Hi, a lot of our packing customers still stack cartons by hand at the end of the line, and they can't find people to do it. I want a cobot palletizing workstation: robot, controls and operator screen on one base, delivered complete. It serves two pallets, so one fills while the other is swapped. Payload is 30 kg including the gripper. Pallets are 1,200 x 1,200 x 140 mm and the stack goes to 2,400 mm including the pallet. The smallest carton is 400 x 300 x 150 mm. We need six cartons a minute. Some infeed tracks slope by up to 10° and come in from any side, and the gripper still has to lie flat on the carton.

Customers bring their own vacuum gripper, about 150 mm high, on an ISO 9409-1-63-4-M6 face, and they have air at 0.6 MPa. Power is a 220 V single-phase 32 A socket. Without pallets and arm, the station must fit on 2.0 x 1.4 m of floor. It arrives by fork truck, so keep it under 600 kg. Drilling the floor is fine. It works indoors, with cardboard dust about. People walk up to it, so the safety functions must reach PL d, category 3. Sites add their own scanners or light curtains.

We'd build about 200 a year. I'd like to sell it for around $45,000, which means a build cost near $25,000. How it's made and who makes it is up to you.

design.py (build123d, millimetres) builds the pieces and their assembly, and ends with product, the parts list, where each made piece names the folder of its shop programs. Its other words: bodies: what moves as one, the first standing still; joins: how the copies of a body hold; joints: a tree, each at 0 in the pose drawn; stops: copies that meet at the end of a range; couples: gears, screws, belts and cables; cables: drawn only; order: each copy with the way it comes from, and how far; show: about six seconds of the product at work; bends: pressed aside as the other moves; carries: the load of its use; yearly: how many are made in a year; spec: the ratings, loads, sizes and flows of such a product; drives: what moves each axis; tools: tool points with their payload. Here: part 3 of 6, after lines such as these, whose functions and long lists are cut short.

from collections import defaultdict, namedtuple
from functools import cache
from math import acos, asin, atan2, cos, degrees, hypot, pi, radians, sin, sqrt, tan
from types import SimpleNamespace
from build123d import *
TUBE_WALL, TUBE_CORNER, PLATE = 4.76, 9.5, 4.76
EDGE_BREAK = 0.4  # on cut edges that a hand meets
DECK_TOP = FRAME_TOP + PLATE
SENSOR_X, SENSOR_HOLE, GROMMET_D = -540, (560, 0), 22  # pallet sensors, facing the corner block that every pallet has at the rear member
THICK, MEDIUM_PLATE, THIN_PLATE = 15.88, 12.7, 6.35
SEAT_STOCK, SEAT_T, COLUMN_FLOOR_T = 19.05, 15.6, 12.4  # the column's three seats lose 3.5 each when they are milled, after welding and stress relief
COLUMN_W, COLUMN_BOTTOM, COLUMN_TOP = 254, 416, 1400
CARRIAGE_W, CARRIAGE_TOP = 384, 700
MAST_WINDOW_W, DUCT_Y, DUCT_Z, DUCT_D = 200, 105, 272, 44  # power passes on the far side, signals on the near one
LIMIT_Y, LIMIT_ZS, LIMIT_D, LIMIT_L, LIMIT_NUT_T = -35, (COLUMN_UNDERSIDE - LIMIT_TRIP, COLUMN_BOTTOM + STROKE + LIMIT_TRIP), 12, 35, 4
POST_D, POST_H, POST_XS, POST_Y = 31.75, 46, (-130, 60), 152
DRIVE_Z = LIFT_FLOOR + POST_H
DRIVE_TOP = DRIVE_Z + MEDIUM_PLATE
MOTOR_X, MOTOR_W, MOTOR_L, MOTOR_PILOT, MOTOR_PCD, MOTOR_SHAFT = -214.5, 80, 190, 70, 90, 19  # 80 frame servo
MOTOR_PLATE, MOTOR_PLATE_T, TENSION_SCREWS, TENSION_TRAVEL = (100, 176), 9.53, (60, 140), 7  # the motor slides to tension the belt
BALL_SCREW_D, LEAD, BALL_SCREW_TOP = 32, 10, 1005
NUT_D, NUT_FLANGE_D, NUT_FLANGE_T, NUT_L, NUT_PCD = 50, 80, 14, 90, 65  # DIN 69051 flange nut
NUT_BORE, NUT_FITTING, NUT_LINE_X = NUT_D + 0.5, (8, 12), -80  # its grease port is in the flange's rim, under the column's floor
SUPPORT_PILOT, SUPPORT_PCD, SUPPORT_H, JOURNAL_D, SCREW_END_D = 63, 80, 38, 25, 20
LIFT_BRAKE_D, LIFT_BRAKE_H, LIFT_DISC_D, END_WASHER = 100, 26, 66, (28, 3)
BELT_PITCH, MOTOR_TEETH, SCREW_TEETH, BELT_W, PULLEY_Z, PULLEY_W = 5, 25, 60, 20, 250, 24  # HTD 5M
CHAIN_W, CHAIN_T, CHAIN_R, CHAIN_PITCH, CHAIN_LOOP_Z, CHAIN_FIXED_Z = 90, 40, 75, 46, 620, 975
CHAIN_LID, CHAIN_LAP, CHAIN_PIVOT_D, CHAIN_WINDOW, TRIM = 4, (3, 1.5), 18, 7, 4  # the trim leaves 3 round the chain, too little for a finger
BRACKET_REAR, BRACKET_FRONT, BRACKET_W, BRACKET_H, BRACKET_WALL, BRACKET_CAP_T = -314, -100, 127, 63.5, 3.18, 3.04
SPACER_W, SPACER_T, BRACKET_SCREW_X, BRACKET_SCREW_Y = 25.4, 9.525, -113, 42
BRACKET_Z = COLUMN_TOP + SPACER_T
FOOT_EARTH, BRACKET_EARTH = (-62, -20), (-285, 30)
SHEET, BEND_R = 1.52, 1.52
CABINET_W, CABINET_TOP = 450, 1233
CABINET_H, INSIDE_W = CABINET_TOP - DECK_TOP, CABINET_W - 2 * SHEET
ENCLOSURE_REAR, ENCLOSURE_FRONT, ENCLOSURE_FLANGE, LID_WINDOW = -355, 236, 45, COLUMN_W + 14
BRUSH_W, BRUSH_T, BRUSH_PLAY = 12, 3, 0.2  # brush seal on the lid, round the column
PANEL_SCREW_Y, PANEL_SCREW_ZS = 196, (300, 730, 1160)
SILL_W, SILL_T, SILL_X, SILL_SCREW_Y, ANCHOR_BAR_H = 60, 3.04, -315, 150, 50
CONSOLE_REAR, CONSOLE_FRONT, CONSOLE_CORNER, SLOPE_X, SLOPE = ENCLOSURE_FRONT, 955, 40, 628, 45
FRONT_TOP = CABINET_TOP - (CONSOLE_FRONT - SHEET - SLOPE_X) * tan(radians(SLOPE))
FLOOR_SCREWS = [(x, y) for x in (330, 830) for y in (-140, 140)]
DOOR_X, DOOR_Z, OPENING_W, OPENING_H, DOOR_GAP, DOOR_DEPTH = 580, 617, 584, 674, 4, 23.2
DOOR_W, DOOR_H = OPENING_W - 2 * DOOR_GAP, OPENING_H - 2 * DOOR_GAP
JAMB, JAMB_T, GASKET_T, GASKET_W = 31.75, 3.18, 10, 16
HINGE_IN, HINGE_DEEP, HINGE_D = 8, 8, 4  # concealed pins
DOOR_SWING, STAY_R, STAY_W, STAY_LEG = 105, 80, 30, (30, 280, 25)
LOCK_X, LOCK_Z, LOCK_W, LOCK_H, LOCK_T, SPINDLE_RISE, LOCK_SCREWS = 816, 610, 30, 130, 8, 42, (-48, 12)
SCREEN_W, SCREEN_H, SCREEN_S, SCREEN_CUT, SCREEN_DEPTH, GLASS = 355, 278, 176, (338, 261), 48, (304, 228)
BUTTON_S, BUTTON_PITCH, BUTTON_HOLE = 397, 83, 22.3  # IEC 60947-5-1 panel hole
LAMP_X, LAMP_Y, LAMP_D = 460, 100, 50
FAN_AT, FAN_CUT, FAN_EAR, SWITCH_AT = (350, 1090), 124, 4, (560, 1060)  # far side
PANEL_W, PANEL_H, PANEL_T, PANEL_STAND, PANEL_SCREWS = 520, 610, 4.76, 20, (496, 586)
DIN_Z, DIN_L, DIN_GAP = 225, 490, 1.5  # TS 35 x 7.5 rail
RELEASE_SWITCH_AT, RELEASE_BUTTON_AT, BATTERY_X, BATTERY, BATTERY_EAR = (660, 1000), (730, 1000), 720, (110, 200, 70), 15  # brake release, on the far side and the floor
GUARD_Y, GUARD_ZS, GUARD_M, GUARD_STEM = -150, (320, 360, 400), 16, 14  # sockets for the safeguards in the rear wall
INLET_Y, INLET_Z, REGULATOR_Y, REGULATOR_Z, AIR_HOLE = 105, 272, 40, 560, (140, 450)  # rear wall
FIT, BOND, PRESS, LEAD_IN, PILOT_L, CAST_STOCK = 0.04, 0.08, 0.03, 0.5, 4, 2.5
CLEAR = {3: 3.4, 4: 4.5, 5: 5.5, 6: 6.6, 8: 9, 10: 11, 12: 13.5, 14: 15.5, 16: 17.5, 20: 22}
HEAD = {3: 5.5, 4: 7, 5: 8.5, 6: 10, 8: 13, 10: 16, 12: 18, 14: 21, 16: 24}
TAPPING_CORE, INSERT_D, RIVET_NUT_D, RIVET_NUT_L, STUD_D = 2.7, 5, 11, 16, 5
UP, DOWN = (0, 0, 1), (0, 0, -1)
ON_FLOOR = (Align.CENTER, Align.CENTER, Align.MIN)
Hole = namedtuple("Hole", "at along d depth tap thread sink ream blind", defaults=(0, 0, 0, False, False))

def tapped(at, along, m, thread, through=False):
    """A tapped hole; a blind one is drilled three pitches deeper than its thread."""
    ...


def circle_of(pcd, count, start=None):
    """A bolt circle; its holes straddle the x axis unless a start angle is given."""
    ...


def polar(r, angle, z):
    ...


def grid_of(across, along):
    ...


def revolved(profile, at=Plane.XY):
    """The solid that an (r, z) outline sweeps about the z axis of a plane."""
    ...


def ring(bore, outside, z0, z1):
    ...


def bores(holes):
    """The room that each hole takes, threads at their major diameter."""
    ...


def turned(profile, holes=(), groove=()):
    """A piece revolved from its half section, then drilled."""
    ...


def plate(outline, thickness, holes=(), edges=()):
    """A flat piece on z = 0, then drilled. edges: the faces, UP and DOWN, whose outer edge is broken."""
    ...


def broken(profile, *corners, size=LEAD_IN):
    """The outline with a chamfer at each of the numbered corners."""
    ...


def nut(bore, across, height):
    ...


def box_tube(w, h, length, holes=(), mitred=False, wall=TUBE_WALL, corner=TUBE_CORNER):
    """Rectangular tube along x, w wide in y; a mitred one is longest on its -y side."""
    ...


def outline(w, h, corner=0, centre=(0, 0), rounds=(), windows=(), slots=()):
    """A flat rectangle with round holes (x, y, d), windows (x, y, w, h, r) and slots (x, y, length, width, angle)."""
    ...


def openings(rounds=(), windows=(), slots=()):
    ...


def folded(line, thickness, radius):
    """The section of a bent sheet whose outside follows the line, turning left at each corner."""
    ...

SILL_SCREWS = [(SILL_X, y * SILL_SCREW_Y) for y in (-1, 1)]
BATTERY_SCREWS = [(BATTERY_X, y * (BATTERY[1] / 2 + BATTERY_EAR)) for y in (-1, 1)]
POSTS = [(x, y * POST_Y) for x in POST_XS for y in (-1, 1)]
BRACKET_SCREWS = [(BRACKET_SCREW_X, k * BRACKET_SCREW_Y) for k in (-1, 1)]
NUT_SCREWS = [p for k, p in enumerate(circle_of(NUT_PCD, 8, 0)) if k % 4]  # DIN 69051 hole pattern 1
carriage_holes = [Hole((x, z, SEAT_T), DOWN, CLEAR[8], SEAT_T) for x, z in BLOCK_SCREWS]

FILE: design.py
def carriage_outline():
    middle, height = (CARRIAGE_TOP + COLUMN_BOTTOM) / 2, CARRIAGE_TOP - COLUMN_BOTTOM
    return outline(CARRIAGE_W, height, 6, (0, middle), windows=[(0, middle, 180, height - 110, 30)])


def make_carriage():
    return plate(carriage_outline(), SEAT_T, carriage_holes)


MOTOR_SCREWS, SLIDE_SCREWS = ([(MOTOR_X + x, y) for x, y in spots] for spots in (circle_of(MOTOR_PCD, 4), grid_of(*TENSION_SCREWS)))
drive_plate_holes = [tapped((x, y, MEDIUM_PLATE), DOWN, 8, MEDIUM_PLATE, True) for x, y in circle_of(SUPPORT_PCD, 4)]
motor_plate_holes = [tapped((x, y, MOTOR_PLATE_T), DOWN, m, MOTOR_PLATE_T, True) for spots, m in ((MOTOR_SCREWS, 5), (SLIDE_SCREWS, 8)) for x, y in spots]


def motor_plate_outline():
    return outline(*MOTOR_PLATE, 6, (MOTOR_X, 0), [(MOTOR_X, 0, MOTOR_PILOT + 0.4)])


def make_motor_plate():
    return plate(motor_plate_outline(), MOTOR_PLATE_T, motor_plate_holes)


def drive_plate_outline():
    rear, front, side, neck = MOTOR_X - MOTOR_PLATE[0] / 2 - 12, POST_XS[1] + 24, POST_Y + 22, MOTOR_PLATE[1] / 2 + 4
    with BuildSketch() as flat:
        half = [(front, side), (POST_XS[0] - 24, side), (POST_XS[0] - 45, neck), (rear, neck)]
        Polygon(*half, *[(x, -y) for x, y in half[::-1]], align=None)
        fillet(flat.vertices(), 15)
        add(openings([(0, 0, SUPPORT_PILOT + 0.4), *[(x, y, 13) for x, y in POSTS]], [(MOTOR_X, 0, MOTOR_W + 2 * TENSION_TRAVEL, MOTOR_W + 8, 4)],
                     [(x, y, CLEAR[8] + 2 * TENSION_TRAVEL, CLEAR[8], 0) for x, y in SLIDE_SCREWS]), mode=Mode.SUBTRACT)
    return flat.sketch


def make_drive_plate():
    return plate(drive_plate_outline(), MEDIUM_PLATE, drive_plate_holes)


post_profile = broken(ring(CLEAR[10], POST_D - 0.75, 0, POST_H), 1, 2)


def make_drive_post():
    return turned(post_profile)


def keyed(profile, keys, holes):
    """A shaft with its DIN 6885 keys (shaft diameter, width, from, to) and a tapped end."""
    with BuildPart() as piece:
        add(revolved(profile))
        for d, width, z0, z1 in keys:
            with Locations((d / 2 - 0.5, 0, z0)):
                Box(width, width, z1 - z0, align=ON_FLOOR)
        add(bores(holes), mode=Mode.SUBTRACT)
    return piece.part


SHAFT_END_Z, LIFT_BRAKE_Z = PULLEY_Z + 0.5, DRIVE_TOP + SUPPORT_H  # the end washers clamp the pulleys against the shafts' shoulders
ball_screw_holes, motor_shaft_holes = ([tapped((0, 0, z), UP, 6, 16)] for z in (SHAFT_END_Z, SHAFT_END_Z - DRIVE_Z))


def make_ball_screw():
    seat, shoulder = PULLEY_Z + PULLEY_W, LIFT_BRAKE_Z + LIFT_BRAKE_H
    return keyed([(0, SHAFT_END_Z), (SCREW_END_D / 2, SHAFT_END_Z), (SCREW_END_D / 2, seat), (JOURNAL_D / 2 + 0.005, seat), (JOURNAL_D / 2 + 0.005, shoulder), (BALL_SCREW_D / 2, shoulder),
                  (BALL_SCREW_D / 2, BALL_SCREW_TOP), (0, BALL_SCREW_TOP)], [(SCREW_END_D, 6, PULLEY_Z + 2, seat - 2), (JOURNAL_D, 8, LIFT_BRAKE_Z + 3, shoulder - 3)], ball_screw_holes)


def make_lift_brake():
    """Holds the ball screw itself, so the column stays up if the belt fails."""
    r, room, bore = LIFT_BRAKE_D / 2, LIFT_DISC_D / 2 + 1, 22
    return turned([(bore, 0), (r, 0), (r, LIFT_BRAKE_H), (bore, LIFT_BRAKE_H), (bore, 8.2), (room, 8.2), (room, 4.8), (bore, 4.8)],
                  [Hole((x, y, LIFT_BRAKE_H), DOWN, d, depth) for x, y in circle_of(SUPPORT_PCD, 4) for d, depth in ((CLEAR[8], LIFT_BRAKE_H), (HEAD[8] + 1, 8.5))])


def make_lift_brake_disc():
    bore, hub, r = JOURNAL_D / 2 + 0.02, 20, LIFT_DISC_D / 2
    with BuildPart() as piece:
        add(revolved([(bore, 0), (hub, 0), (hub, 5), (r, 5), (r, 8), (hub, 8), (hub, LIFT_BRAKE_H), (bore, LIFT_BRAKE_H)]))
        with Locations((JOURNAL_D / 2 - 0.35, 0, 0)):
            Box(8.3, 8.02, LIFT_BRAKE_H, align=ON_FLOOR, mode=Mode.SUBTRACT)  # keyway
    return piece.part


def make_brake_sleeve():
    return turned(ring(8.4, 15, 15, SUPPORT_H))


def make_end_washer():
    return turned(ring(CLEAR[6], END_WASHER[0], -END_WASHER[1], 0))


def make_ball_nut():
    bore, rim, (fitting_d, fitting_l) = BALL_SCREW_D / 2 + 0.03, NUT_FLANGE_D / 2, NUT_FITTING
    with BuildPart() as piece:
        add(turned([(bore, -NUT_FLANGE_T), (rim, -NUT_FLANGE_T), (rim, 0), (NUT_D / 2, 0), (NUT_D / 2, NUT_L - NUT_FLANGE_T), (bore, NUT_L - NUT_FLANGE_T)],
                   [Hole((x, y, 0), DOWN, CLEAR[8], NUT_FLANGE_T) for x, y in NUT_SCREWS]))
        with Locations((-rim, 0, -NUT_FLANGE_T / 2)):
            Cylinder(fitting_d / 2, 2 * fitting_l, rotation=(0, 90, 0))  # push-in fitting of the grease line
    return piece.part


def make_screw_support():
    r = SUPPORT_PILOT / 2
    return turned([(20, -10), (r, -10), (r, 0), (49, 0), (49, 15), (r, 15), (r, SUPPORT_H - 2), (20, SUPPORT_H - 2), (20, 24), (24, 24), (24, 0), (20, 0)],
                  [Hole((x, y, 15), DOWN, CLEAR[8], 15) for x, y in circle_of(SUPPORT_PCD, 4)])


def make_support_inner_rings():
    return turned([(JOURNAL_D / 2, -14), (19.95, -14), (19.95, 0.05), (23.95, 0.05), (23.95, 23.95), (19.95, 23.95), (19.95, SUPPORT_H), (JOURNAL_D / 2, SUPPORT_H)])


def make_lift_motor():
    with BuildPart() as piece:
        with BuildSketch():
            RectangleRounded(MOTOR_W, MOTOR_W, 4)
        extrude(amount=8)
        with BuildSketch() as frame:
            Rectangle(MOTOR_W, MOTOR_W)
            chamfer(frame.vertices(), 25)
        extrude(amount=MOTOR_L)
        Cylinder(MOTOR_PILOT / 2, 6)
        with Locations((0, MOTOR_W / 2 + 6, MOTOR_L - 30)):
            Box(22, 12, 44)  # power, brake and encoder sockets
        add(revolved([(0, -4), (13, -4), (13, 2), (22, 2), (22, 110), (0, 110)]), mode=Mode.SUBTRACT)
        add(bores([Hole((x, y, 8), DOWN, CLEAR[5], 8) for x, y in circle_of(MOTOR_PCD, 4)]), mode=Mode.SUBTRACT)
    return piece.part


def make_lift_motor_shaft():
    end, seat = SHAFT_END_Z - DRIVE_Z, PULLEY_Z + PULLEY_W - DRIVE_Z
    return keyed([(0, end), (MOTOR_SHAFT / 2, end), (MOTOR_SHAFT / 2, seat), (12.95, seat), (12.95, 2.05), (21.95, 2.05), (21.95, 109.95), (0, 109.95)],
                 [(MOTOR_SHAFT, 6, end + 2, seat - 2)], motor_shaft_holes)


BELT_T = 1.2


def pulley_r(teeth):
    return teeth * BELT_PITCH / (2 * pi) - BELT_T / 2


def pulley(teeth, bore, holes):
    r = pulley_r(teeth)
    with BuildPart() as piece:
        with BuildSketch():
            Circle(r)
            with PolarLocations(r - 0.5, teeth):
                Circle(1.5, mode=Mode.SUBTRACT)
        extrude(amount=PULLEY_W)
        with Locations((0, 0, 0), (0, 0, PULLEY_W - 1.5)):
            Cylinder(r + 3, 1.5, align=ON_FLOOR)
        with BuildSketch():
            Circle(bore / 2)
            with Locations((bore / 2 - 0.35, 0)):
                Rectangle(6.3, 6.02)
        extrude(amount=PULLEY_W, mode=Mode.SUBTRACT)
        add(bores(holes), mode=Mode.SUBTRACT)
    return piece.part


KEY_RISE, SET_SCREW_L = 2.5, 5
motor_pulley_holes, screw_pulley_holes = ([tapped((pulley_r(teeth), 0, PULLEY_W / 2), (-1, 0, 0), 5, pulley_r(teeth) - bore / 2 - KEY_RISE, True)]
                                          for teeth, bore in ((MOTOR_TEETH, MOTOR_SHAFT), (SCREW_TEETH, SCREW_END_D)))


def make_motor_pulley():
    return pulley(MOTOR_TEETH, MOTOR_SHAFT + 0.03, motor_pulley_holes)


def make_set_screw():
    with BuildPart() as piece:
        add(revolved(broken(ring(0, 5, -SET_SCREW_L, 0), 1, size=0.6)))
        with BuildSketch():
            RegularPolygon(1.25, 6, major_radius=False)
        extrude(amount=-2.3, mode=Mode.SUBTRACT)
    return piece.part


def make_screw_pulley():
    return pulley(SCREW_TEETH, SCREW_END_D + 0.03, screw_pulley_holes)


def belt_loop(extra):
    large, small = pulley_r(SCREW_TEETH) + extra, pulley_r(MOTOR_TEETH) + extra
    lean = asin((large - small) / -MOTOR_X)
    on = lambda x, r, side: (x - r * sin(lean), side * r * cos(lean))
    with BuildSketch() as loop:
        with BuildLine():
            ThreePointArc(on(0, large, -1), (large, 0), on(0, large, 1))
            Line(on(0, large, 1), on(MOTOR_X, small, 1))
            ThreePointArc(on(MOTOR_X, small, 1), (MOTOR_X - small, 0), on(MOTOR_X, small, -1))
            Line(on(MOTOR_X, small, -1), on(0, large, -1))
        make_face()
    return loop.sketch


def make_lift_belt():
    with BuildPart() as piece:
        extrude(belt_loop(BELT_T), BELT_W, dir=UP)
        extrude(belt_loop(0), BELT_W, dir=UP, mode=Mode.SUBTRACT)
    return piece.part


CHAIN_FIXED_X = ENCLOSURE_REAR + SHEET + PLATE + CHAIN_T / 2
CHAIN_X, CHAIN_SIDE, CHAIN_SCREW_Z = CHAIN_FIXED_X + 2 * CHAIN_R, 10, CHAIN_FIXED_Z - 20
CHAIN_SCREW_YS = [k * (CHAIN_W - CHAIN_SIDE) / 2 for k in (-1, 1)]
chain_run_holes = [tapped((CHAIN_X, y, BRACKET_Z), DOWN, 5, 12) for y in CHAIN_SCREW_YS]
chain_loop_holes = [tapped((CHAIN_FIXED_X - CHAIN_T / 2, y, CHAIN_SCREW_Z), (1, 0, 0), 5, 13) for y in CHAIN_SCREW_YS]


def drag_chain(run, holes):
    """Links along a line that begins at the moving run's x. Their lids overlap, and leave only a shallow lap at each pivot."""
    links, (lap_w, lap_deep) = round(run.length / CHAIN_PITCH), CHAIN_LAP
    pivots = [Plane(run @ (k / links), x_dir=(0, 1, 0), z_dir=run % (k / links)) for k in range(1, links)]
    with BuildPart() as piece:
        with BuildSketch(Plane.XY.offset((run @ 0).Z)), Locations((CHAIN_X, 0)):
            Rectangle(CHAIN_T, CHAIN_W)
            Rectangle(CHAIN_T - 2 * CHAIN_LID, CHAIN_W - 2 * CHAIN_SIDE, mode=Mode.SUBTRACT)
        sweep(path=run)
        with BuildSketch(*pivots):
            Rectangle(CHAIN_W + 2, CHAIN_T + 2)
            Rectangle(CHAIN_W - 2 * lap_deep, CHAIN_T - 2 * lap_deep, mode=Mode.SUBTRACT)
        extrude(amount=lap_w / 2, both=True, mode=Mode.SUBTRACT)
        with Locations(*pivots), GridLocations(CHAIN_W - lap_deep, 1, 2, 1):
            Cylinder(CHAIN_PIVOT_D / 2, lap_deep, rotation=(0, 90, 0))
        with Locations((CHAIN_X, 0, BRACKET_Z)):
            Box(CHAIN_T, CHAIN_W - 2 * CHAIN_SIDE, 4, mode=Mode.SUBTRACT)  # the end link's lids stop short of the bracket's bush
        add(bores(holes), mode=Mode.SUBTRACT)
    return piece.part


# The chain is drawn in two lengths, the one that rises straight with the column and the loop that it unrolls from
def make_drag_chain_run():
    return drag_chain(Wire.make_polygon([(CHAIN_X, 0, BRACKET_Z), (CHAIN_X, 0, CHAIN_LOOP_Z + 0.5)], close=False), chain_run_holes)


def make_drag_chain_loop():
    with BuildLine(Plane.XZ) as path:
        ThreePointArc((CHAIN_X, CHAIN_LOOP_Z), (CHAIN_FIXED_X + CHAIN_R, CHAIN_LOOP_Z - CHAIN_R), (CHAIN_FIXED_X, CHAIN_LOOP_Z))
        Line((CHAIN_FIXED_X, CHAIN_LOOP_Z), (CHAIN_FIXED_X, CHAIN_FIXED_Z))
    return drag_chain(Wire(path.edges()), chain_loop_holes)


BRACKET_L = BRACKET_FRONT - BRACKET_REAR - BRACKET_CAP_T
BRACKET_MIDDLE = BRACKET_FRONT - BRACKET_L / 2
chain_bracket_holes = [Hole((CHAIN_X - BRACKET_MIDDLE, 0, -BRACKET_H / 2), UP, DUCT_D, BRACKET_WALL)] + [
    Hole((x - BRACKET_MIDDLE, y, side * BRACKET_H / 2), (0, 0, -side), HEAD[m] + 2 if side > 0 else CLEAR[m], BRACKET_WALL)  # the upper ones admit the screws
    for x, y, m in [(x, y, 8) for x, y in BRACKET_SCREWS] + [(CHAIN_X, y, 5) for y in CHAIN_SCREW_YS] for side in (-1, 1)]
chain_bracket_holes += [tapped((BRACKET_EARTH[0] - BRACKET_MIDDLE, BRACKET_EARTH[1], -BRACKET_H / 2), UP, 5, BRACKET_WALL, True),
                        Hole((BRACKET_EARTH[0] - BRACKET_MIDDLE, BRACKET_EARTH[1], BRACKET_H / 2), DOWN, HEAD[5] + 2, BRACKET_WALL)]


def make_chain_bracket():
    return box_tube(BRACKET_W, BRACKET_H, BRACKET_L, chain_bracket_holes, wall=BRACKET_WALL, corner=1.5 * BRACKET_WALL)


def bracket_cap_outline():
    return outline(BRACKET_W, BRACKET_H, 1.5 * BRACKET_WALL)


def make_chain_bracket_cap():
    return plate(bracket_cap_outline(), BRACKET_CAP_T)


bracket_spacer_holes = [Hole((0, y, SPACER_T), DOWN, CLEAR[8], SPACER_T) for x, y in BRACKET_SCREWS]


def make_bracket_spacer():
    return plate(outline(SPACER_W, BRACKET_W - 10), SPACER_T, bracket_spacer_holes)


# ---------------------------------------------------------------- column enclosure
ENCLOSURE_L, ENCLOSURE_X, SIDE_H = ENCLOSURE_FRONT - ENCLOSURE_REAR, (ENCLOSURE_FRONT + ENCLOSURE_REAR) / 2, CABINET_H - SHEET
CLINCH_D = 8.7  # seat of an M6 clinch nut or standoff
PANEL_SCREWS_AT = [(k * PANEL_SCREW_Y, z) for k in (-1, 1) for z in PANEL_SCREW_ZS]


def make_enclosure_side():
    half = ENCLOSURE_L / 2
    with BuildPart() as piece:
        extrude(folded([(-half, ENCLOSURE_FLANGE), (-half, 0), (half, 0), (half, ENCLOSURE_FLANGE)], SHEET, BEND_R), SIDE_H, dir=UP)
        extrude(Plane.YZ * openings([(CABINET_W / 2 - PANEL_SCREW_Y, z - DECK_TOP, CLINCH_D) for z in PANEL_SCREW_ZS]), half, both=True, mode=Mode.SUBTRACT)
    return piece.part


def lid_outline():
    return outline(ENCLOSURE_L, CABINET_W, 2, (ENCLOSURE_X, 0), windows=[(0, 0, LID_WINDOW, LID_WINDOW, 8), (CHAIN_X, 0, CHAIN_T + 2 * CHAIN_WINDOW, CHAIN_W + 2 * CHAIN_WINDOW, 5)])


def make_enclosure_lid():
    return plate(lid_outline(), SHEET, edges=[UP])

def make_edge_trim():
    """Lines the chain's window in the lid, whose sheet lies on z = 0"""
    w, h = CHAIN_T + 2 * CHAIN_WINDOW, CHAIN_W + 2 * CHAIN_WINDOW
    with BuildPart() as piece:
        extrude(Plane.XY.offset(-2) * outline(w + 3, h + 3, 6.5, windows=[(0, 0, w - 2 * TRIM, h - 2 * TRIM, 3)]), SHEET + 4)
        fillet(piece.faces().sort_by(Axis.Z)[-1].inner_wires()[0].edges(), 1.8)
        extrude(outline(w + 6, h + 6, windows=[(0, 0, w, h, 5)]), SHEET, mode=Mode.SUBTRACT)
    return piece.part


def make_column_brush():
    """Four lengths of strip brush, drawn as one; the bristles run on the column, but are drawn just clear of it"""
    outside, inside = LID_WINDOW + 2 * BRUSH_W, COLUMN_W + 2 * BRUSH_PLAY
    return plate(outline(outside, outside, 2, windows=[(0, 0, inside, inside, TUBE_CORNER)]), BRUSH_T)


def vents(x, z, columns, rows):
    return [(x + 90 * (c - (columns - 1) / 2), z + 16 * r, 70, 6, 0) for c in range(columns) for r in range(rows)]


BACK_VENTS = vents(0, 340, 3, 6)
BACK_MAT, BACK_MAT_T, BACK_MAT_Z = (264, 100), 5, 380  # reaches 7 beyond the vents on all sides
GLANDS = [(INLET_Y, INLET_Z), AIR_HOLE]
WALL_EARTH, SILL_EARTH, FLOOR_EARTH = (-40, 258), (SILL_X, -113), (400, 60)
REGULATOR_SCREWS = [(REGULATOR_Y + k * 17, REGULATOR_Z + 30) for k in (-1, 1)]


def back_outline():
    """Removable rear wall with the mains inlet, the air inlet, the safeguards' sockets and vents."""
    rounds = [(y, z, CLEAR[6]) for y, z in PANEL_SCREWS_AT] + [(y, z, 20.4) for y, z in GLANDS] + [(*WALL_EARTH, STUD_D)] + [(y, z, CLEAR[5]) for y, z in REGULATOR_SCREWS]
    rounds += [(GUARD_Y, z, GUARD_M + 0.3) for z in GUARD_ZS]
    return outline(CABINET_W, CABINET_H - 2, 2, (0, CABINET_TOP - CABINET_H / 2 + 1), rounds, slots=BACK_VENTS)


def make_enclosure_back():
    with BuildPart() as piece:
        add(plate(back_outline(), SHEET, edges=[UP, DOWN]))
        slots = [w for w in piece.faces().sort_by(Axis.Z)[0].inner_wires() if w.edges().filter_by(GeomType.LINE)]
        chamfer([e for w in slots for e in w.edges()], EDGE_BREAK)
    return piece.part


def make_back_vent_mat():
    """Covers the rear wall's vents from inside"""
    return plate(outline(*BACK_MAT), BACK_MAT_T)


def sill_outline():
    return outline(SILL_W, INSIDE_W, 0, (SILL_X, 0), [(x, y, CLEAR[8] + 1) for x, y in SILL_SCREWS] + [(*SILL_EARTH, STUD_D)])


def make_enclosure_sill():
    return plate(sill_outline(), SILL_T)


anchor_bar_holes = [Hole((y, 0, 0), UP, CLEAR[5], PLATE, sink=11.2) for y in CHAIN_SCREW_YS]


def anchor_bar_outline():
    return outline(INSIDE_W - 30, ANCHOR_BAR_H, 3)


def make_chain_anchor():
    return plate(anchor_bar_outline(), PLATE, anchor_bar_holes)


# ---------------------------------------------------------------- console
CORNER_X, CORNER_Y, CORNER_INSIDE = CONSOLE_FRONT - CONSOLE_CORNER, CABINET_W / 2 - CONSOLE_CORNER, CONSOLE_CORNER - SHEET
SLOPE_PLANE = Plane((SLOPE_X, 0, CABINET_TOP), x_dir=(0, 1, 0), z_dir=(sin(radians(SLOPE)), 0, cos(radians(SLOPE))))
SLOPE_L = (CONSOLE_FRONT - SHEET - SLOPE_X) / cos(radians(SLOPE))
STANDOFFS = [(DOOR_X + x, DOOR_Z + z) for x, z in grid_of(*PANEL_SCREWS)]
FAN_SCREWS = [(FAN_AT[0] + x, FAN_AT[1] + z) for x, z in grid_of(FAN_CUT + 14, FAN_CUT + 14)]
PARTITION_DUCTS = [(k * DUCT_Y, DUCT_Z) for k in (-1, 1)] + [(LIMIT_Y, z) for z in LIMIT_ZS]  # the limit sensors are set from the console
BUTTON_YS = [(k - 1.5) * BUTTON_PITCH for k in range(4)]


def slope_z(x):
    return CABINET_TOP - (x - SLOPE_X) * tan(radians(SLOPE))


def corner_z(angle):
    return slope_z(CORNER_X + CORNER_INSIDE * sin(radians(angle)))


def console_side(near):
    """A side of the console in x and z."""
    with BuildSketch() as side:
        Polygon((CONSOLE_REAR, DECK_TOP), (CORNER_X, DECK_TOP), (CORNER_X, corner_z(0)), (SLOPE_X, CABINET_TOP), (CONSOLE_REAR, CABINET_TOP), align=None)
        if near:
            add(openings(windows=[(DOOR_X, DOOR_Z, OPENING_W, OPENING_H, 0)]), mode=Mode.SUBTRACT)
        else:
            add(openings([(x, z, CLINCH_D) for x, z in STANDOFFS] + [(x, z, TAPPING_CORE) for x, z in FAN_SCREWS] + [(x, z, BUTTON_HOLE) for x, z in (SWITCH_AT, RELEASE_SWITCH_AT, RELEASE_BUTTON_AT)],
                         [(*FAN_AT, FAN_CUT, FAN_CUT, 2)]), mode=Mode.SUBTRACT)
    return side.sketch


def console_corner():
    """The far rounded corner; its top edge is cut square to the sheet."""
    radial = lambda angle, r, z: (CORNER_X + r * sin(radians(angle)), CORNER_Y + r * cos(radians(angle)), z)
    above = [Wire.make_polygon([radial(a, CORNER_INSIDE - 5, corner_z(a)), radial(a, CONSOLE_CORNER + 5, corner_z(a)), radial(a, CONSOLE_CORNER + 5, CABINET_TOP + 1), radial(a, CORNER_INSIDE - 5, CABINET_TOP + 1)])
             for a in range(-15, 106, 15)]
    with BuildPart() as corner:
        with Locations((CORNER_X, CORNER_Y, DECK_TOP)):
            Cylinder(CONSOLE_CORNER, CABINET_H, 90, align=Align.MIN)
            Cylinder(CORNER_INSIDE, CABINET_H, align=ON_FLOOR, mode=Mode.SUBTRACT)
        add(Solid.make_loft(above), mode=Mode.SUBTRACT)
    return corner.part


def make_console_wrap():
    with BuildPart() as piece:
        add(console_corner())
        mirror(about=Plane.XZ)
        with Locations((CONSOLE_FRONT - SHEET / 2, 0, DECK_TOP)):
            Box(SHEET, 2 * CORNER_Y, FRONT_TOP - DECK_TOP, align=ON_FLOOR)
        extrude(Plane.XZ.offset(INSIDE_W / 2) * console_side(True), SHEET, dir=(0, -1, 0))
        extrude(Plane.XZ.offset(-INSIDE_W / 2) * console_side(False), SHEET, dir=(0, 1, 0))
    return piece.part


def slope_cuts():
    """Screen, buttons and the two lower corners, on the sloping panel: x across, y up the slope."""
    start = (CORNER_X - SLOPE_X) / cos(radians(SLOPE))
    with BuildSketch() as cuts:
        with Locations(*[(k * (CORNER_Y + CONSOLE_CORNER), -start - CONSOLE_CORNER) for k in (-1, 1)]):
            Rectangle(2 * CONSOLE_CORNER, 2 * CONSOLE_CORNER)
        with Locations(*[(k * CORNER_Y, -start) for k in (-1, 1)]):
            Ellipse(CORNER_INSIDE, SLOPE_L - start, mode=Mode.SUBTRACT)
        add(openings([(y, -BUTTON_S, BUTTON_HOLE) for y in BUTTON_YS], [(0, -SCREEN_S, *SCREEN_CUT, 2)]))
    return cuts.sketch


def partition_cuts():
    return openings([(y, z, CLEAR[6] + 0.4) for y, z in PANEL_SCREWS_AT] + [(y, z, DUCT_D) for y, z in PARTITION_DUCTS], slots=vents(0, 430, 2, 8))


def lamp_cuts():
    return openings([(LAMP_X, k * LAMP_Y, BUTTON_HOLE) for k in (-1, 1)])


def make_console_top():
    """Sloping panel, top and partition, folded from one sheet."""
    with BuildPart() as piece:
        extrude(Plane.XZ * folded([(CONSOLE_FRONT - SHEET, FRONT_TOP), (SLOPE_X, CABINET_TOP), (CONSOLE_REAR, CABINET_TOP), (CONSOLE_REAR, DECK_TOP)], SHEET, BEND_R), INSIDE_W / 2, both=True)
        extrude(SLOPE_PLANE * slope_cuts(), 2 * SHEET, both=True, mode=Mode.SUBTRACT)
        extrude(Plane.YZ.offset(CONSOLE_REAR) * partition_cuts(), 2 * SHEET, both=True, mode=Mode.SUBTRACT)
        extrude(Plane.XY.offset(CABINET_TOP) * lamp_cuts(), 2 * SHEET, both=True, mode=Mode.SUBTRACT)
    return piece.part


def console_floor_outline():
    rear, front = CONSOLE_REAR + SHEET, CONSOLE_FRONT - SHEET
    with BuildSketch() as flat:
        with Locations(((rear + front) / 2, 0)):
            Rectangle(front - rear, INSIDE_W)
        fillet(flat.vertices().group_by(Axis.X)[-1], CORNER_INSIDE)
        add(openings([(x, y, CLEAR[8] + 1) for x, y in FLOOR_SCREWS + BATTERY_SCREWS] + [(*SENSOR_HOLE, GROMMET_D), (*FLOOR_EARTH, STUD_D)]), mode=Mode.SUBTRACT)
    return flat.sketch


def make_console_floor():
    return plate(console_floor_outline(), SHEET)


def jamb(opening, holes=()):
    """Mitred angle along x: the leg along y lines the opening, the leg along z is the rebate."""
    half = opening / 2 + JAMB_T
    with BuildPart() as piece:
        with BuildSketch(Plane.YZ):
            Polygon((0, 0), (JAMB, 0), (JAMB, JAMB_T), (JAMB_T, JAMB_T), (JAMB_T, JAMB), (0, JAMB), align=None)
        extrude(amount=half, both=True)
        with BuildSketch(Plane.XZ):
            Polygon((-half - 1, -1), (half + 1, -1), (half - JAMB - 1, JAMB + 1), (JAMB + 1 - half, JAMB + 1), align=None)
        extrude(amount=2 * JAMB, both=True, mode=Mode.INTERSECT)
        if holes:
            add(bores(holes), mode=Mode.SUBTRACT)
    return piece.part


HINGE_X, HINGE_JAMB_Y, PIN_STUB = DOOR_W / 2 - HINGE_IN, JAMB + SHEET - HINGE_DEEP, 6
head_jamb_holes = [tapped((-HINGE_X, HINGE_JAMB_Y, 0), UP, 6, JAMB_T, True)]
sill_jamb_holes = [Hole((HINGE_X, HINGE_JAMB_Y, 0), UP, PIN_STUB, JAMB_T, ream=True)]


def make_side_jamb():
    return jamb(OPENING_H)


def make_head_jamb():
    return jamb(OPENING_W, head_jamb_holes)


def make_sill_jamb():
    return jamb(OPENING_W, sill_jamb_holes)


hinge_pin_profile = broken([(0, -JAMB_T - 1), (PIN_STUB / 2 + PRESS / 2, -JAMB_T - 1), (PIN_STUB / 2 + PRESS / 2, 0), (5, 0), (5, DOOR_GAP), (HINGE_D / 2, DOOR_GAP), (HINGE_D / 2, DOOR_GAP + 3), (0, DOOR_GAP + 3)], 1, 6, size=0.4)


def make_hinge_pin():
    return turned(hinge_pin_profile)


def make_hinge_screw():
    with BuildPart() as piece:
        add(revolved([(0, -16), (HINGE_D / 2, -16), (HINGE_D / 2, -12.75), (3, -12.75), (3, 0), (0, 0)]))
        with BuildSketch():
            RegularPolygon(1.5, 6, major_radius=False)
        extrude(amount=-3.5, mode=Mode.SUBTRACT)
    return piece.part


# The door lies on its outer face; its y is the station's -z.
DOOR_SETBACK = SHEET + BEND_R
door_holes = [Hole((-HINGE_X, k * DOOR_H / 2, HINGE_DEEP), (0, -k, 0), HINGE_D + 0.2, SHEET) for k in (-1, 1)]
DOOR_EARTH = (-DOOR_W / 2, 200, 11)  # in the flange on the hinge side
door_holes += [Hole(DOOR_EARTH, (1, 0, 0), STUD_D, SHEET)]
LOCK_HOLES = [(LOCK_X - DOOR_X, DOOR_Z - LOCK_Z - z, d) for z, d in [(SPINDLE_RISE, 18), *[(z, CLEAR[4]) for z in LOCK_SCREWS]]]


def make_door():
    with BuildPart() as piece:
        for side, half, width in ((Plane.XZ, DOOR_W / 2, DOOR_H), (Plane.YZ, DOOR_H / 2, DOOR_W)):
            extrude(side * folded([(-half, DOOR_DEPTH), (-half, 0), (half, 0), (half, DOOR_DEPTH)], SHEET, BEND_R), width / 2 - DOOR_SETBACK, both=True)
        extrude(openings(LOCK_HOLES), SHEET, mode=Mode.SUBTRACT)
        add(bores(door_holes), mode=Mode.SUBTRACT)
    return piece.part


# The stay lies level, its origin on the hinge. Its leg is welded along the door; the screw in its bow meets the sill's rebate before the door's skin meets the wall.
STAY_ANGLE = DOOR_SWING + degrees(asin((HINGE_JAMB_Y + 4) / STAY_R))
STAY_Z = DOOR_Z - OPENING_H / 2 + JAMB + 1
stay_holes = [tapped(polar(STAY_R, STAY_ANGLE, THIN_PLATE), DOWN, 8, THIN_PLATE, True)]


def stay_outline():
    (start, end, depth), skin = STAY_LEG, SHEET - HINGE_DEEP
    with BuildSketch() as flat:
        with BuildLine() as bow:
            CenterArc((0, 0), STAY_R, 6.5, STAY_ANGLE - 6.5)
        SlotArc(bow.wire(), STAY_W)
        Polygon((start, skin), (end, skin), (end, skin + 8), (STAY_R + STAY_W, skin + depth), (start, skin + depth), align=None)
    return flat.sketch


def make_door_stay():
    return plate(stay_outline(), THIN_PLATE, stay_holes)


def make_door_gasket():
    return plate(outline(OPENING_W - 2, OPENING_H - 2, windows=[(0, 0, OPENING_W - 2 - 2 * GASKET_W, OPENING_H - 2 - 2 * GASKET_W, 0)]), GASKET_T)


lock_holes = [tapped((0, z, 0), UP, 4, 5) for z in LOCK_SCREWS]
CAM_DEPTH, CAM_T, HANDLE_T, KEY_DROP = SHEET + JAMB, 6, 7, 76


def make_lock_plate():
    with BuildPart() as piece:
        with BuildSketch():
            SlotOverall(LOCK_H, LOCK_W, 90)
        extrude(amount=LOCK_T)
        fillet(piece.edges().group_by(Axis.Z)[-1], 3)
        with Locations((0, SPINDLE_RISE, 0)):
            Cylinder(8.8, CAM_DEPTH - 0.1, align=(Align.CENTER, Align.CENTER, Align.MAX))
            Cylinder(5.05, 4 * CAM_DEPTH, mode=Mode.SUBTRACT)
        add(bores(lock_holes), mode=Mode.SUBTRACT)
    return piece.part


handle_holes = [tapped((0, 0, -CAM_DEPTH - CAM_T), UP, 5, 10)]


def make_lock_handle():
    with BuildPart() as piece:
        with BuildSketch(Plane.XY.offset(LOCK_T + 0.05)):
            with Locations((0, -KEY_DROP / 2)):
                SlotCenterToCenter(KEY_DROP, 19, 90)
        extrude(amount=HANDLE_T)
        fillet(piece.edges().group_by(Axis.Z)[-1], 2)
        add(revolved([(0, -CAM_DEPTH), (5, -CAM_DEPTH), (5, LOCK_T + 1), (0, LOCK_T + 1)]))
        with Locations((0, 0, -CAM_DEPTH - CAM_T)):
            Box(7, 7, CAM_T, align=ON_FLOOR)
        with Locations((0, -KEY_DROP, LOCK_T + 2)):
            Box(2, 7, HANDLE_T, align=ON_FLOOR, mode=Mode.SUBTRACT)
        add(bores(handle_holes), mode=Mode.SUBTRACT)
    return piece.part


def make_lock_cam():
    with BuildPart() as piece:
        extrude(outline(52, 19, 6, (17, 0), windows=[(0, 0, 7.05, 7.05, 0)]), CAM_T)
        with BuildSketch(Plane.YZ.offset(12)):  # ramps that draw the door onto its seal
            Polygon((2, CAM_T), (10, 0.5), (10, CAM_T), align=None)
            mirror(about=Plane.YZ)
        extrude(amount=40, mode=Mode.SUBTRACT)
        with BuildSketch(Plane.XZ):
            Polygon((35, CAM_T), (43.5, 0.5), (43.5, CAM_T), align=None)
        extrude(amount=10, both=True, mode=Mode.SUBTRACT)
    return piece.part


KEY_BOW, KEY_EYE, KEY_EYE_D, KEY_RING_R, KEY_WIRE = HANDLE_T + 9, 6, 3.5, 10, 1.2
KEY_RING_DROP = KEY_EYE + KEY_RING_R + 0.8


def make_door_key():
    with BuildPart() as piece:
        Box(2, 7, HANDLE_T + 2, align=ON_FLOOR)
        with BuildSketch(Plane.YZ), Locations((0, KEY_BOW)):
            Circle(10)
            with Locations((-KEY_EYE, 0)):
                Circle(KEY_EYE_D / 2, mode=Mode.SUBTRACT)
        extrude(amount=2.5, both=True)
    return piece.part


def make_key_ring():
    with BuildPart() as piece:
        Torus(KEY_RING_R, KEY_WIRE / 2)
    return piece.part


def make_spare_key():
    """Hangs from its eye, which lies at the origin."""
    with BuildPart() as piece:
        with BuildSketch(Plane.YZ):
            with Locations((-KEY_EYE, 0)):
                Circle(9)
                Rectangle(34, 7, align=(Align.MAX, Align.CENTER))
            Circle(KEY_EYE_D / 2, mode=Mode.SUBTRACT)
        extrude(amount=1, both=True)
    return piece.part


SCREEN_CLAMPS = grid_of(SCREEN_CUT[0] - 30, 160)
screen_holes = [tapped((x, y, -SCREEN_DEPTH), UP, 4, 9) for x, y in SCREEN_CLAMPS]
BEZEL_T, GLASS_T, GLASS_ROOM, CLAMP_GAP = 5, 2, 1.2, 1


def make_touchscreen():
    with BuildPart() as piece:
        extrude(outline(SCREEN_W, SCREEN_H, 4), BEZEL_T)
        extrude(outline(SCREEN_CUT[0] - 2, SCREEN_CUT[1] - 2, 3), -SCREEN_DEPTH)
        extrude(Plane.XY.offset(BEZEL_T) * outline(GLASS[0] + 2 * GLASS_ROOM, GLASS[1] + 2 * GLASS_ROOM), -GLASS_T, mode=Mode.SUBTRACT)
        add(bores(screen_holes), mode=Mode.SUBTRACT)
    return piece.part


def make_screen_glass():
    return plate(outline(*GLASS), GLASS_T)


def make_screen_clamp():
    with BuildPart() as piece:
        extrude(outline(32, 16, 0, (8, 0), [(0, 0, CLEAR[4])]), -3)
        extrude(outline(5, 16, 0, (21.5, 0)), SCREEN_DEPTH + CLAMP_GAP - SHEET)
    return piece.part


def panel_fitting(head, stem, m=22):
    """A fitting for a round panel hole: its head above z = 0, its threaded stem below."""
    return turned([(0, -stem), (m / 2, -stem), (m / 2, 0), *head])


def make_push_button():
    return panel_fitting([(12.5, 0), (12.5, 1.5), (11, 2.5), (9, 2.5), (9, 1), (8.5, 1), (8.5, 2.3), (0, 2.3)], 30)


def make_stop_button():
    return panel_fitting([(14, 0), (14, 10), (10, 10), (10, 16), (16, 16), (16, 23), (14, 27), (8, 29), (0, 29.5)], 16)


def make_stop_legend():
    return turned(ring(BUTTON_HOLE, 60, 0, 1))


def make_main_switch():
    with BuildPart() as piece:
        add(panel_fitting([(32, 0), (32, 8), (24, 10), (22, 18), (0, 18)], 16))
        with Locations((0, 0, 18)):
            Box(12, 44, 16, align=ON_FLOOR)
    return piece.part


def make_release_switch():
    """Its key is kept by the supervisor."""
    with BuildPart() as piece:
        add(panel_fitting([(15, 0), (15, 8), (10, 12), (10, 18), (0, 18)], 16))
        with Locations((0, 0, 18)):
            Box(2, 8, 16, mode=Mode.SUBTRACT)
    return piece.part


def make_safeguard_socket():
    """M12 coupling to IEC 61076-2-101."""
    with BuildPart() as piece:
        add(panel_fitting([(10, 0), (10, 3), (7.5, 3), (7.5, 13), (6, 13), (6, 5), (4, 5), (4, 12), (0, 12)], GUARD_STEM, GUARD_M))
        with Locations((4, 0, 12)):
            Box(2, 1.6, 12, mode=Mode.SUBTRACT)  # keyway
    return piece.part


def make_release_battery():
    width, length, height = BATTERY
    with BuildPart() as piece:
        extrude(outline(width, length, 4), height)
        extrude(outline(40, length + 4 * BATTERY_EAR, 5, rounds=[(0, y, CLEAR[8]) for x, y in BATTERY_SCREWS]), EAR_T)
        with Locations((0, 0, height)):
            Box(14, 60, 8, align=ON_FLOOR)  # terminals
    return piece.part


def contact_block(w, h, depth):
    with BuildPart() as piece:
        extrude(outline(w, h, 3), depth)
        Cylinder(11, 16, align=ON_FLOOR, mode=Mode.SUBTRACT)
    return piece.part


def make_stop_contacts():
    return contact_block(30, 42, 48)


def make_switch_contacts():
    return contact_block(50, 62, 60)


def make_lamp_base():
    return panel_fitting([(LAMP_D / 2, 0), (LAMP_D / 2, 20), (0, 20)], 18)


def make_lamp_dome():
    with BuildPart() as piece:
        Cylinder(LAMP_D / 2, 31, align=ON_FLOOR)
        fillet(piece.edges().sort_by(Axis.Z)[-1], LAMP_D / 2 - 1)
    return piece.part


def make_cable_gland():
    with BuildPart() as piece:
        add(nut(12.4, 24, 6))
        add(revolved([(6.2, -9), (10, -9), (10, 6), (12, 6), (12, 20), (9, 26), (6.2, 26)]))
    return piece.part


def grommet(hole, bore):
    r, lip = hole / 2, hole / 2 + 1.2
    return turned([(bore / 2, -3), (lip, -3), (lip, 0), (r, 0), (r, SHEET), (lip, SHEET), (lip, SHEET + 3), (bore / 2, SHEET + 3)])


def make_mains_plug():
    with BuildPart() as piece:
        with BuildSketch(Plane.YZ.offset(-45)):
            with Locations((0, 29)):
                RectangleRounded(62, 58, 22)
        extrude(amount=60)
        add(revolved([(0, 15), (27, 15), (14, 60), (9, 75), (0, 75)], Plane((0, 0, 29), z_dir=(1, 0, 0))))
        with Locations((-54, 0, 29)), Locations(Rot(0, 90, 0)), PolarLocations(14, 3):
            Cylinder(3, 18)
    return piece.part


def make_filter_fan():
    with BuildPart() as piece:
        extrude(outline(FAN_CUT + 28, FAN_CUT + 28, 6), 12)
        extrude(outline(FAN_CUT - 2, FAN_CUT - 2, 4), -50)
        Cylinder(56, 50, align=(Align.CENTER, Align.CENTER, Align.MAX), mode=Mode.SUBTRACT)
        with Locations((0, 0, -44)):
            Cylinder(22, 45, align=ON_FLOOR)
        extrude(openings(slots=[(0, 12 * k, 104, 7, 0) for k in range(-4, 5)]), 12, mode=Mode.SUBTRACT)
        add(bores([Hole((x, y, 12), DOWN, d, depth) for x, y in grid_of(FAN_CUT + 14, FAN_CUT + 14) for d, depth in ((3.8, 12), (8, 12 - FAN_EAR))]), mode=Mode.SUBTRACT)
    return piece.part


regulator_holes = [tapped((y - REGULATOR_Y, z - REGULATOR_Z, 0), UP, 5, 8) for y, z in REGULATOR_SCREWS]


def make_air_regulator():
    with BuildPart() as piece:
        with Locations((0, 10, 0)):
            Box(54, 60, 56, align=ON_FLOOR)
        add(revolved([(0, -125), (10, -125), (23, -105), (23, 40), (18, 40), (18, 78), (0, 78)], Plane((0, 0, 30), z_dir=(0, 1, 0))))
        with Locations((0, 5, 56)):
            Cylinder(21, 18, align=ON_FLOOR)  # gauge
        add(bores(regulator_holes), mode=Mode.SUBTRACT)
    return piece.part


# ---------------------------------------------------------------- switchgear on the back plate
# Units that are screwed on: name, what it is, x, y, width, height, depth, grams.
SCREWED_UNITS = (("Arm supply", "power supply 230 V in, 48 V 104 A 5 kW out, with fan and overload shutdown", -5, -205, 420, 150, 84, 6500),
                 ("Motion controller", "robot motion controller 24 V 30 W, CAN, EtherCAT, Ethernet, 16 I/O", -130, -5, 190, 150, 62, 1500),
                 ("Lift drive", "servo drive 230 V 1 kW, 7.6 A, 23 A peak, with STO, 24 V logic and a brake output with its own 24 V input", 40, -5, 56, 160, 170, 1300),
                 ("Brake resistor", "shunt regulator with finned brake resistor, on at 54 V, 100 A peak, 600 W mean", 122, -5, 70, 160, 110, 2400),
                 ("Mains filter", "mains filter 250 V 32 A", 205, -5, 56, 120, 45, 500))
# Units on the rail, from the left: name, what it is, count, width, height, depth, grams.
RAIL_UNITS = (("Breaker", "residual current breaker 2-pole 230 V C32", 1, 36, 85, 70, 230),
              ("Contactor", "contactor 230 V 32 A, 24 V coil, mirror contact and two auxiliary contacts for 48 V DC 2 A", 2, 45, 85, 92, 450),
              ("Lift breaker", "circuit breaker 230 V C10", 1, 18, 85, 70, 120),
              ("Arm breaker", "circuit breaker 48 V DC C63", 1, 18, 85, 70, 130),
              ("Earth fault relay", "earth fault relay for 48 V DC, 100 mA, 24 V 1 W", 1, 18, 85, 70, 100),
              ("Safety controller", "robot safety controller 24 V 10 W, PL d category 3, with safe speed, position and zone monitoring of 7 axes, 8 two-channel inputs and 6 safe outputs", 1, 68, 99, 112, 550),
              ("Control supply", "power supply 230 V in, 24 V 10 A 240 W out", 1, 60, 120, 112, 900),
              ("Service gateway", "remote service gateway 24 V 5 W", 1, 40, 100, 80, 250),
              ("Terminal row", "terminal row with earth bar, fuses and diode, 24 ways on two levels", 1, 124, 56, 48, 350))
PANEL_EARTH = (225, 165)
EAR_T, DUCT_L, DUCT_YS, DUCT_W, DUCT_H = 2, 470, (-114, 130), 30, 50


def ear_places(w, h):
    """Wide units have two ears at each side, narrow ones one above and one below."""
    return grid_of(w + 14, h - 30) if w > 100 else [(0, k * (h / 2 + 7)) for k in (-1, 1)]


def screwed_unit(name):
    w, h, depth = next(u[4:7] for u in SCREWED_UNITS if u[0] == name)
    with BuildPart() as piece:
        extrude(outline(w, h, 2), depth)
        extrude(outline(*((w + 26, h - 14) if w > 100 else (w - 10, h + 26)), 3, rounds=[(x, y, CLEAR[4]) for x, y in ear_places(w, h)]), EAR_T)
        with Locations((0, 8, depth)), GridLocations(1, 9, 1, int(h / 14)):
            Box(0.7 * w, 4, 6, mode=Mode.SUBTRACT)  # vents
        with Locations((0, 12 - h / 2, depth)):
            Box(0.7 * w, 14, 10, align=ON_FLOOR)  # terminals
    return piece.part


def rail_unit(name):
    w, h, depth = next(u[3:6] for u in RAIL_UNITS if u[0] == name)
    with BuildPart() as piece:
        with BuildSketch(Plane.YZ):
            half = [(17, 7.5), (17.5, 7.5), (17.5, 6.5), (16.9, 6.5), (17.6, 4), (h / 2, 4), (h / 2, 0.7 * depth), (h / 4, 0.7 * depth), (h / 4, depth)]
            Polygon(*half, *[(-y, z) for y, z in half[::-1]], align=None)
        extrude(amount=w / 2 - 0.2, both=True)
        with GridLocations(9, 0.75 * h, max(int(w / 10), 2), 2), Locations((0, 0, 0.7 * depth)):
            Cylinder(2.5, 8, mode=Mode.SUBTRACT)  # terminal screws
    return piece.part


DIN_SCREWS = [(k * (DIN_L / 2 - 15), DIN_Z) for k in (-1, 0, 1)]
DUCT_SCREWS = [(k * (DUCT_L / 2 - 40), y) for y in DUCT_YS for k in (-1, 1)]
UNIT_SCREWS = [(u[2] + x, u[3] + y) for u in SCREWED_UNITS for x, y in ear_places(*u[4:6])]
back_plate_holes = [tapped((x, y, PANEL_T), DOWN, 4, PANEL_T, True) for x, y in DIN_SCREWS + DUCT_SCREWS + UNIT_SCREWS] + [Hole((*PANEL_EARTH, PANEL_T), DOWN, STUD_D, PANEL_T)]


def back_plate_outline():
    return outline(PANEL_W, PANEL_H, 5, rounds=[(x, y, CLEAR[6] + 0.4) for x, y in grid_of(*PANEL_SCREWS)])


def make_back_plate():
    return plate(back_plate_outline(), PANEL_T, back_plate_holes)


def make_din_rail():
    with BuildPart() as piece:
        with BuildSketch(Plane.YZ):
            half = [(13.5, 0), (13.5, 6.5), (17.5, 6.5), (17.5, 7.5), (12.5, 7.5), (12.5, 1)]
            Polygon(*half, *[(-y, z) for y, z in half[::-1]], align=None)
        extrude(amount=DIN_L / 2, both=True)
        extrude(openings([(x, 0, CLEAR[4]) for x, y in DIN_SCREWS]), 1, mode=Mode.SUBTRACT)
    return piece.part


def make_wiring_duct():
    with BuildPart() as piece:
        Box(DUCT_L, DUCT_W, DUCT_H, align=ON_FLOOR)
        with Locations((0, 0, 2)):
            Box(DUCT_L, DUCT_W - 3, DUCT_H, align=ON_FLOOR, mode=Mode.SUBTRACT)
        with Locations((0, 0, 12)), GridLocations(30, 1, 15, 1):
            Box(12, DUCT_W, DUCT_H, align=ON_FLOOR, mode=Mode.SUBTRACT)
        extrude(openings([(x, 0, CLEAR[4]) for x, y in DUCT_SCREWS[:2]]), 2, mode=Mode.SUBTRACT)
    return piece.part


def make_clinch_nut():
    return turned([(3, -0.9), (CLINCH_D / 2, -0.9), (CLINCH_D / 2, 0), (5.5, 0), (5.5, 4), (3, 4)])


def make_standoff():
    return turned(ring(6, CLINCH_D, 0, PANEL_STAND))


LOCK_WASHER_T, LUG_T, LUG_L, LUG_BARREL = 0.6, 0.8, 20, 5.4


def make_lock_washer():
    with BuildPart() as piece:
        with BuildSketch():
            Circle(5)
            Circle(2.65, mode=Mode.SUBTRACT)
            with PolarLocations(4.8, 11):
                Rectangle(1.6, 0.6, mode=Mode.SUBTRACT)
        extrude(amount=LOCK_WASHER_T)
    return piece.part


def lug(thickness, barrel):
    """Crimp lug for an M5 screw, its barrel along +x."""
    with BuildPart() as piece:
        with BuildSketch():
            Circle(5)
            Rectangle(LUG_L, 4, align=(Align.MIN, Align.CENTER))
            Circle(2.65, mode=Mode.SUBTRACT)
        extrude(amount=thickness)
        with Locations((LUG_L - 5, 0, barrel / 2 + 0.2)):
            Cylinder(barrel / 2, 10, rotation=(0, 90, 0))
    return piece.part


def make_earth_stud():
    return turned(broken(ring(0, STUD_D, 0, 12), 2, size=0.6))


def make_tapping_screw():
    return turned([(0, -13), (0.35, -13), (1.75, -10.2), (1.75, 0), (3.3, 0), (3.3, 1.7), (2.25, 2.9), (0, 2.9)])


# ---------------------------------------------------------------- where each copy lies, what it moves with, and when it goes on
places, bodies, screws_used, dowels_used = defaultdict(list), defaultdict(list), {}, {}
joins, order, joints, couples, drives, door_stop = [], [], [], [], [], []
WORLD = Plane.XY
EAST, WEST, FAR, NEAR = (1, 0, 0), (-1, 0, 0), (0, 1, 0), (0, -1, 0)
SCREW_NAMES = {"ISO4762": "Cap screw", "ISO7380": "Button screw", "ISO10642": "Countersunk screw"}


def frame(origin, z_dir=UP, x_dir=None):
    return Plane(origin, x_dir=x_dir, z_dir=z_dir) if x_dir else Plane(origin, z_dir=z_dir)


def within(plane, origin, z_dir=UP, x_dir=EAST):
    """A frame given in another frame's coordinates."""
    return Plane(plane.from_local_coords(origin), x_dir=way(plane, x_dir), z_dir=way(plane, z_dir))


def way(plane, direction):
    return plane.from_local_coords(direction) - plane.origin


def numbers(vector):
    return [round(v, 5) + 0.0 for v in vector]


def put(name, body, *frames):
    """Places copies of a piece on a body, and gives their names."""
    first = len(places[name]) + 1
    places[name] += [f.location for f in frames]
    names = [f"{name}-{first + k}" for k in range(len(frames))]
    bodies[body] += names
    return names


def step(steps, names, source=UP, travel=60, **more):
    steps.append({"put": names, "from": numbers(source), "travel": travel, **more})
    return names


def group(steps, name, own_steps, source=UP, travel=300):
    steps.append({"group": name, "steps": own_steps})
    step(steps, ["@" + name], source, travel)


# The screws of arm and lift are class 12.9 and go in with threadlocker, which isn't listed among the joins
def fasten(steps, body, m, length, plane, points, standard="ISO4762"):
    """Screws whose heads bear on the plane and whose shanks point against its z."""
    name = f"{SCREW_NAMES[standard]} M{m}x{length}"
    screws_used[name] = (standard, m, length)
    return step(steps, put(name, body, *[within(plane, p) for p in points]), plane.z_dir, length + 12)


def pin(steps, body, seat, d, length, *frames):
    """Dowels that stand on the frames, pressed into a seat."""
    name = f"Dowel {d}x{length}"
    dowels_used[name] = (d, length)
    join("press", seat, step(steps, put(name, body, *frames), frames[0].z_dir, length + 5))


lug_mouths = {}


def earth_point(steps, name, body, seat, way_out=None):
    """A serrated washer and a ring lug on a seat; gives the face that the screw or nut bears on."""
    eye = seat.offset(LOCK_WASHER_T)
    for names in (put("Lock washer", body, seat), put("Earth lug", body, eye)):
        if way_out:
            steps.append({"put": names, "path": way_out})
        else:
            step(steps, names, seat.z_dir, 15)
    lug_mouths[name] = [(body, eye.from_local_coords((x, 0, LUG_BARREL / 2 + 0.2))) for x in (LUG_L + 18, LUG_L)]
    return eye.offset(LUG_T)


def earth_stud(steps, name, body, sheet, stud, thickness):
    """A clinch stud through a sheet, with its washer, lug and nut."""
    join("press", sheet, step(steps, put("Earth stud", body, stud), -stud.z_dir, 15))
    step(steps, put("Earth nut", body, earth_point(steps, name, body, stud.offset(thickness))), stud.z_dir, 15)


def by_way_of(opening, outward):
    """The copies of the last step come in through an opening of the console."""
    last = order[-1]
    first = Vector(last.pop("from")) * last.pop("travel")
    spots = [places[name][int(k) - 1].position for name, k in (copy.rsplit("-", 1) for copy in last["put"])]
    across = Vector(opening) - first - sum(spots, Vector()) / len(spots)
    last["path"] = [numbers(first), numbers((across.X, 0, across.Z)), numbers(Vector(outward) * (CABINET_W + 100))]


def join(how, *names):
    """Joins each of the first copies to each of the others."""
    joins.extend([a, b, how] for a in names[0] for others in names[1:] for b in others)


def level(z, up=True):
    return frame((0, 0, z), UP if up else DOWN, EAST)
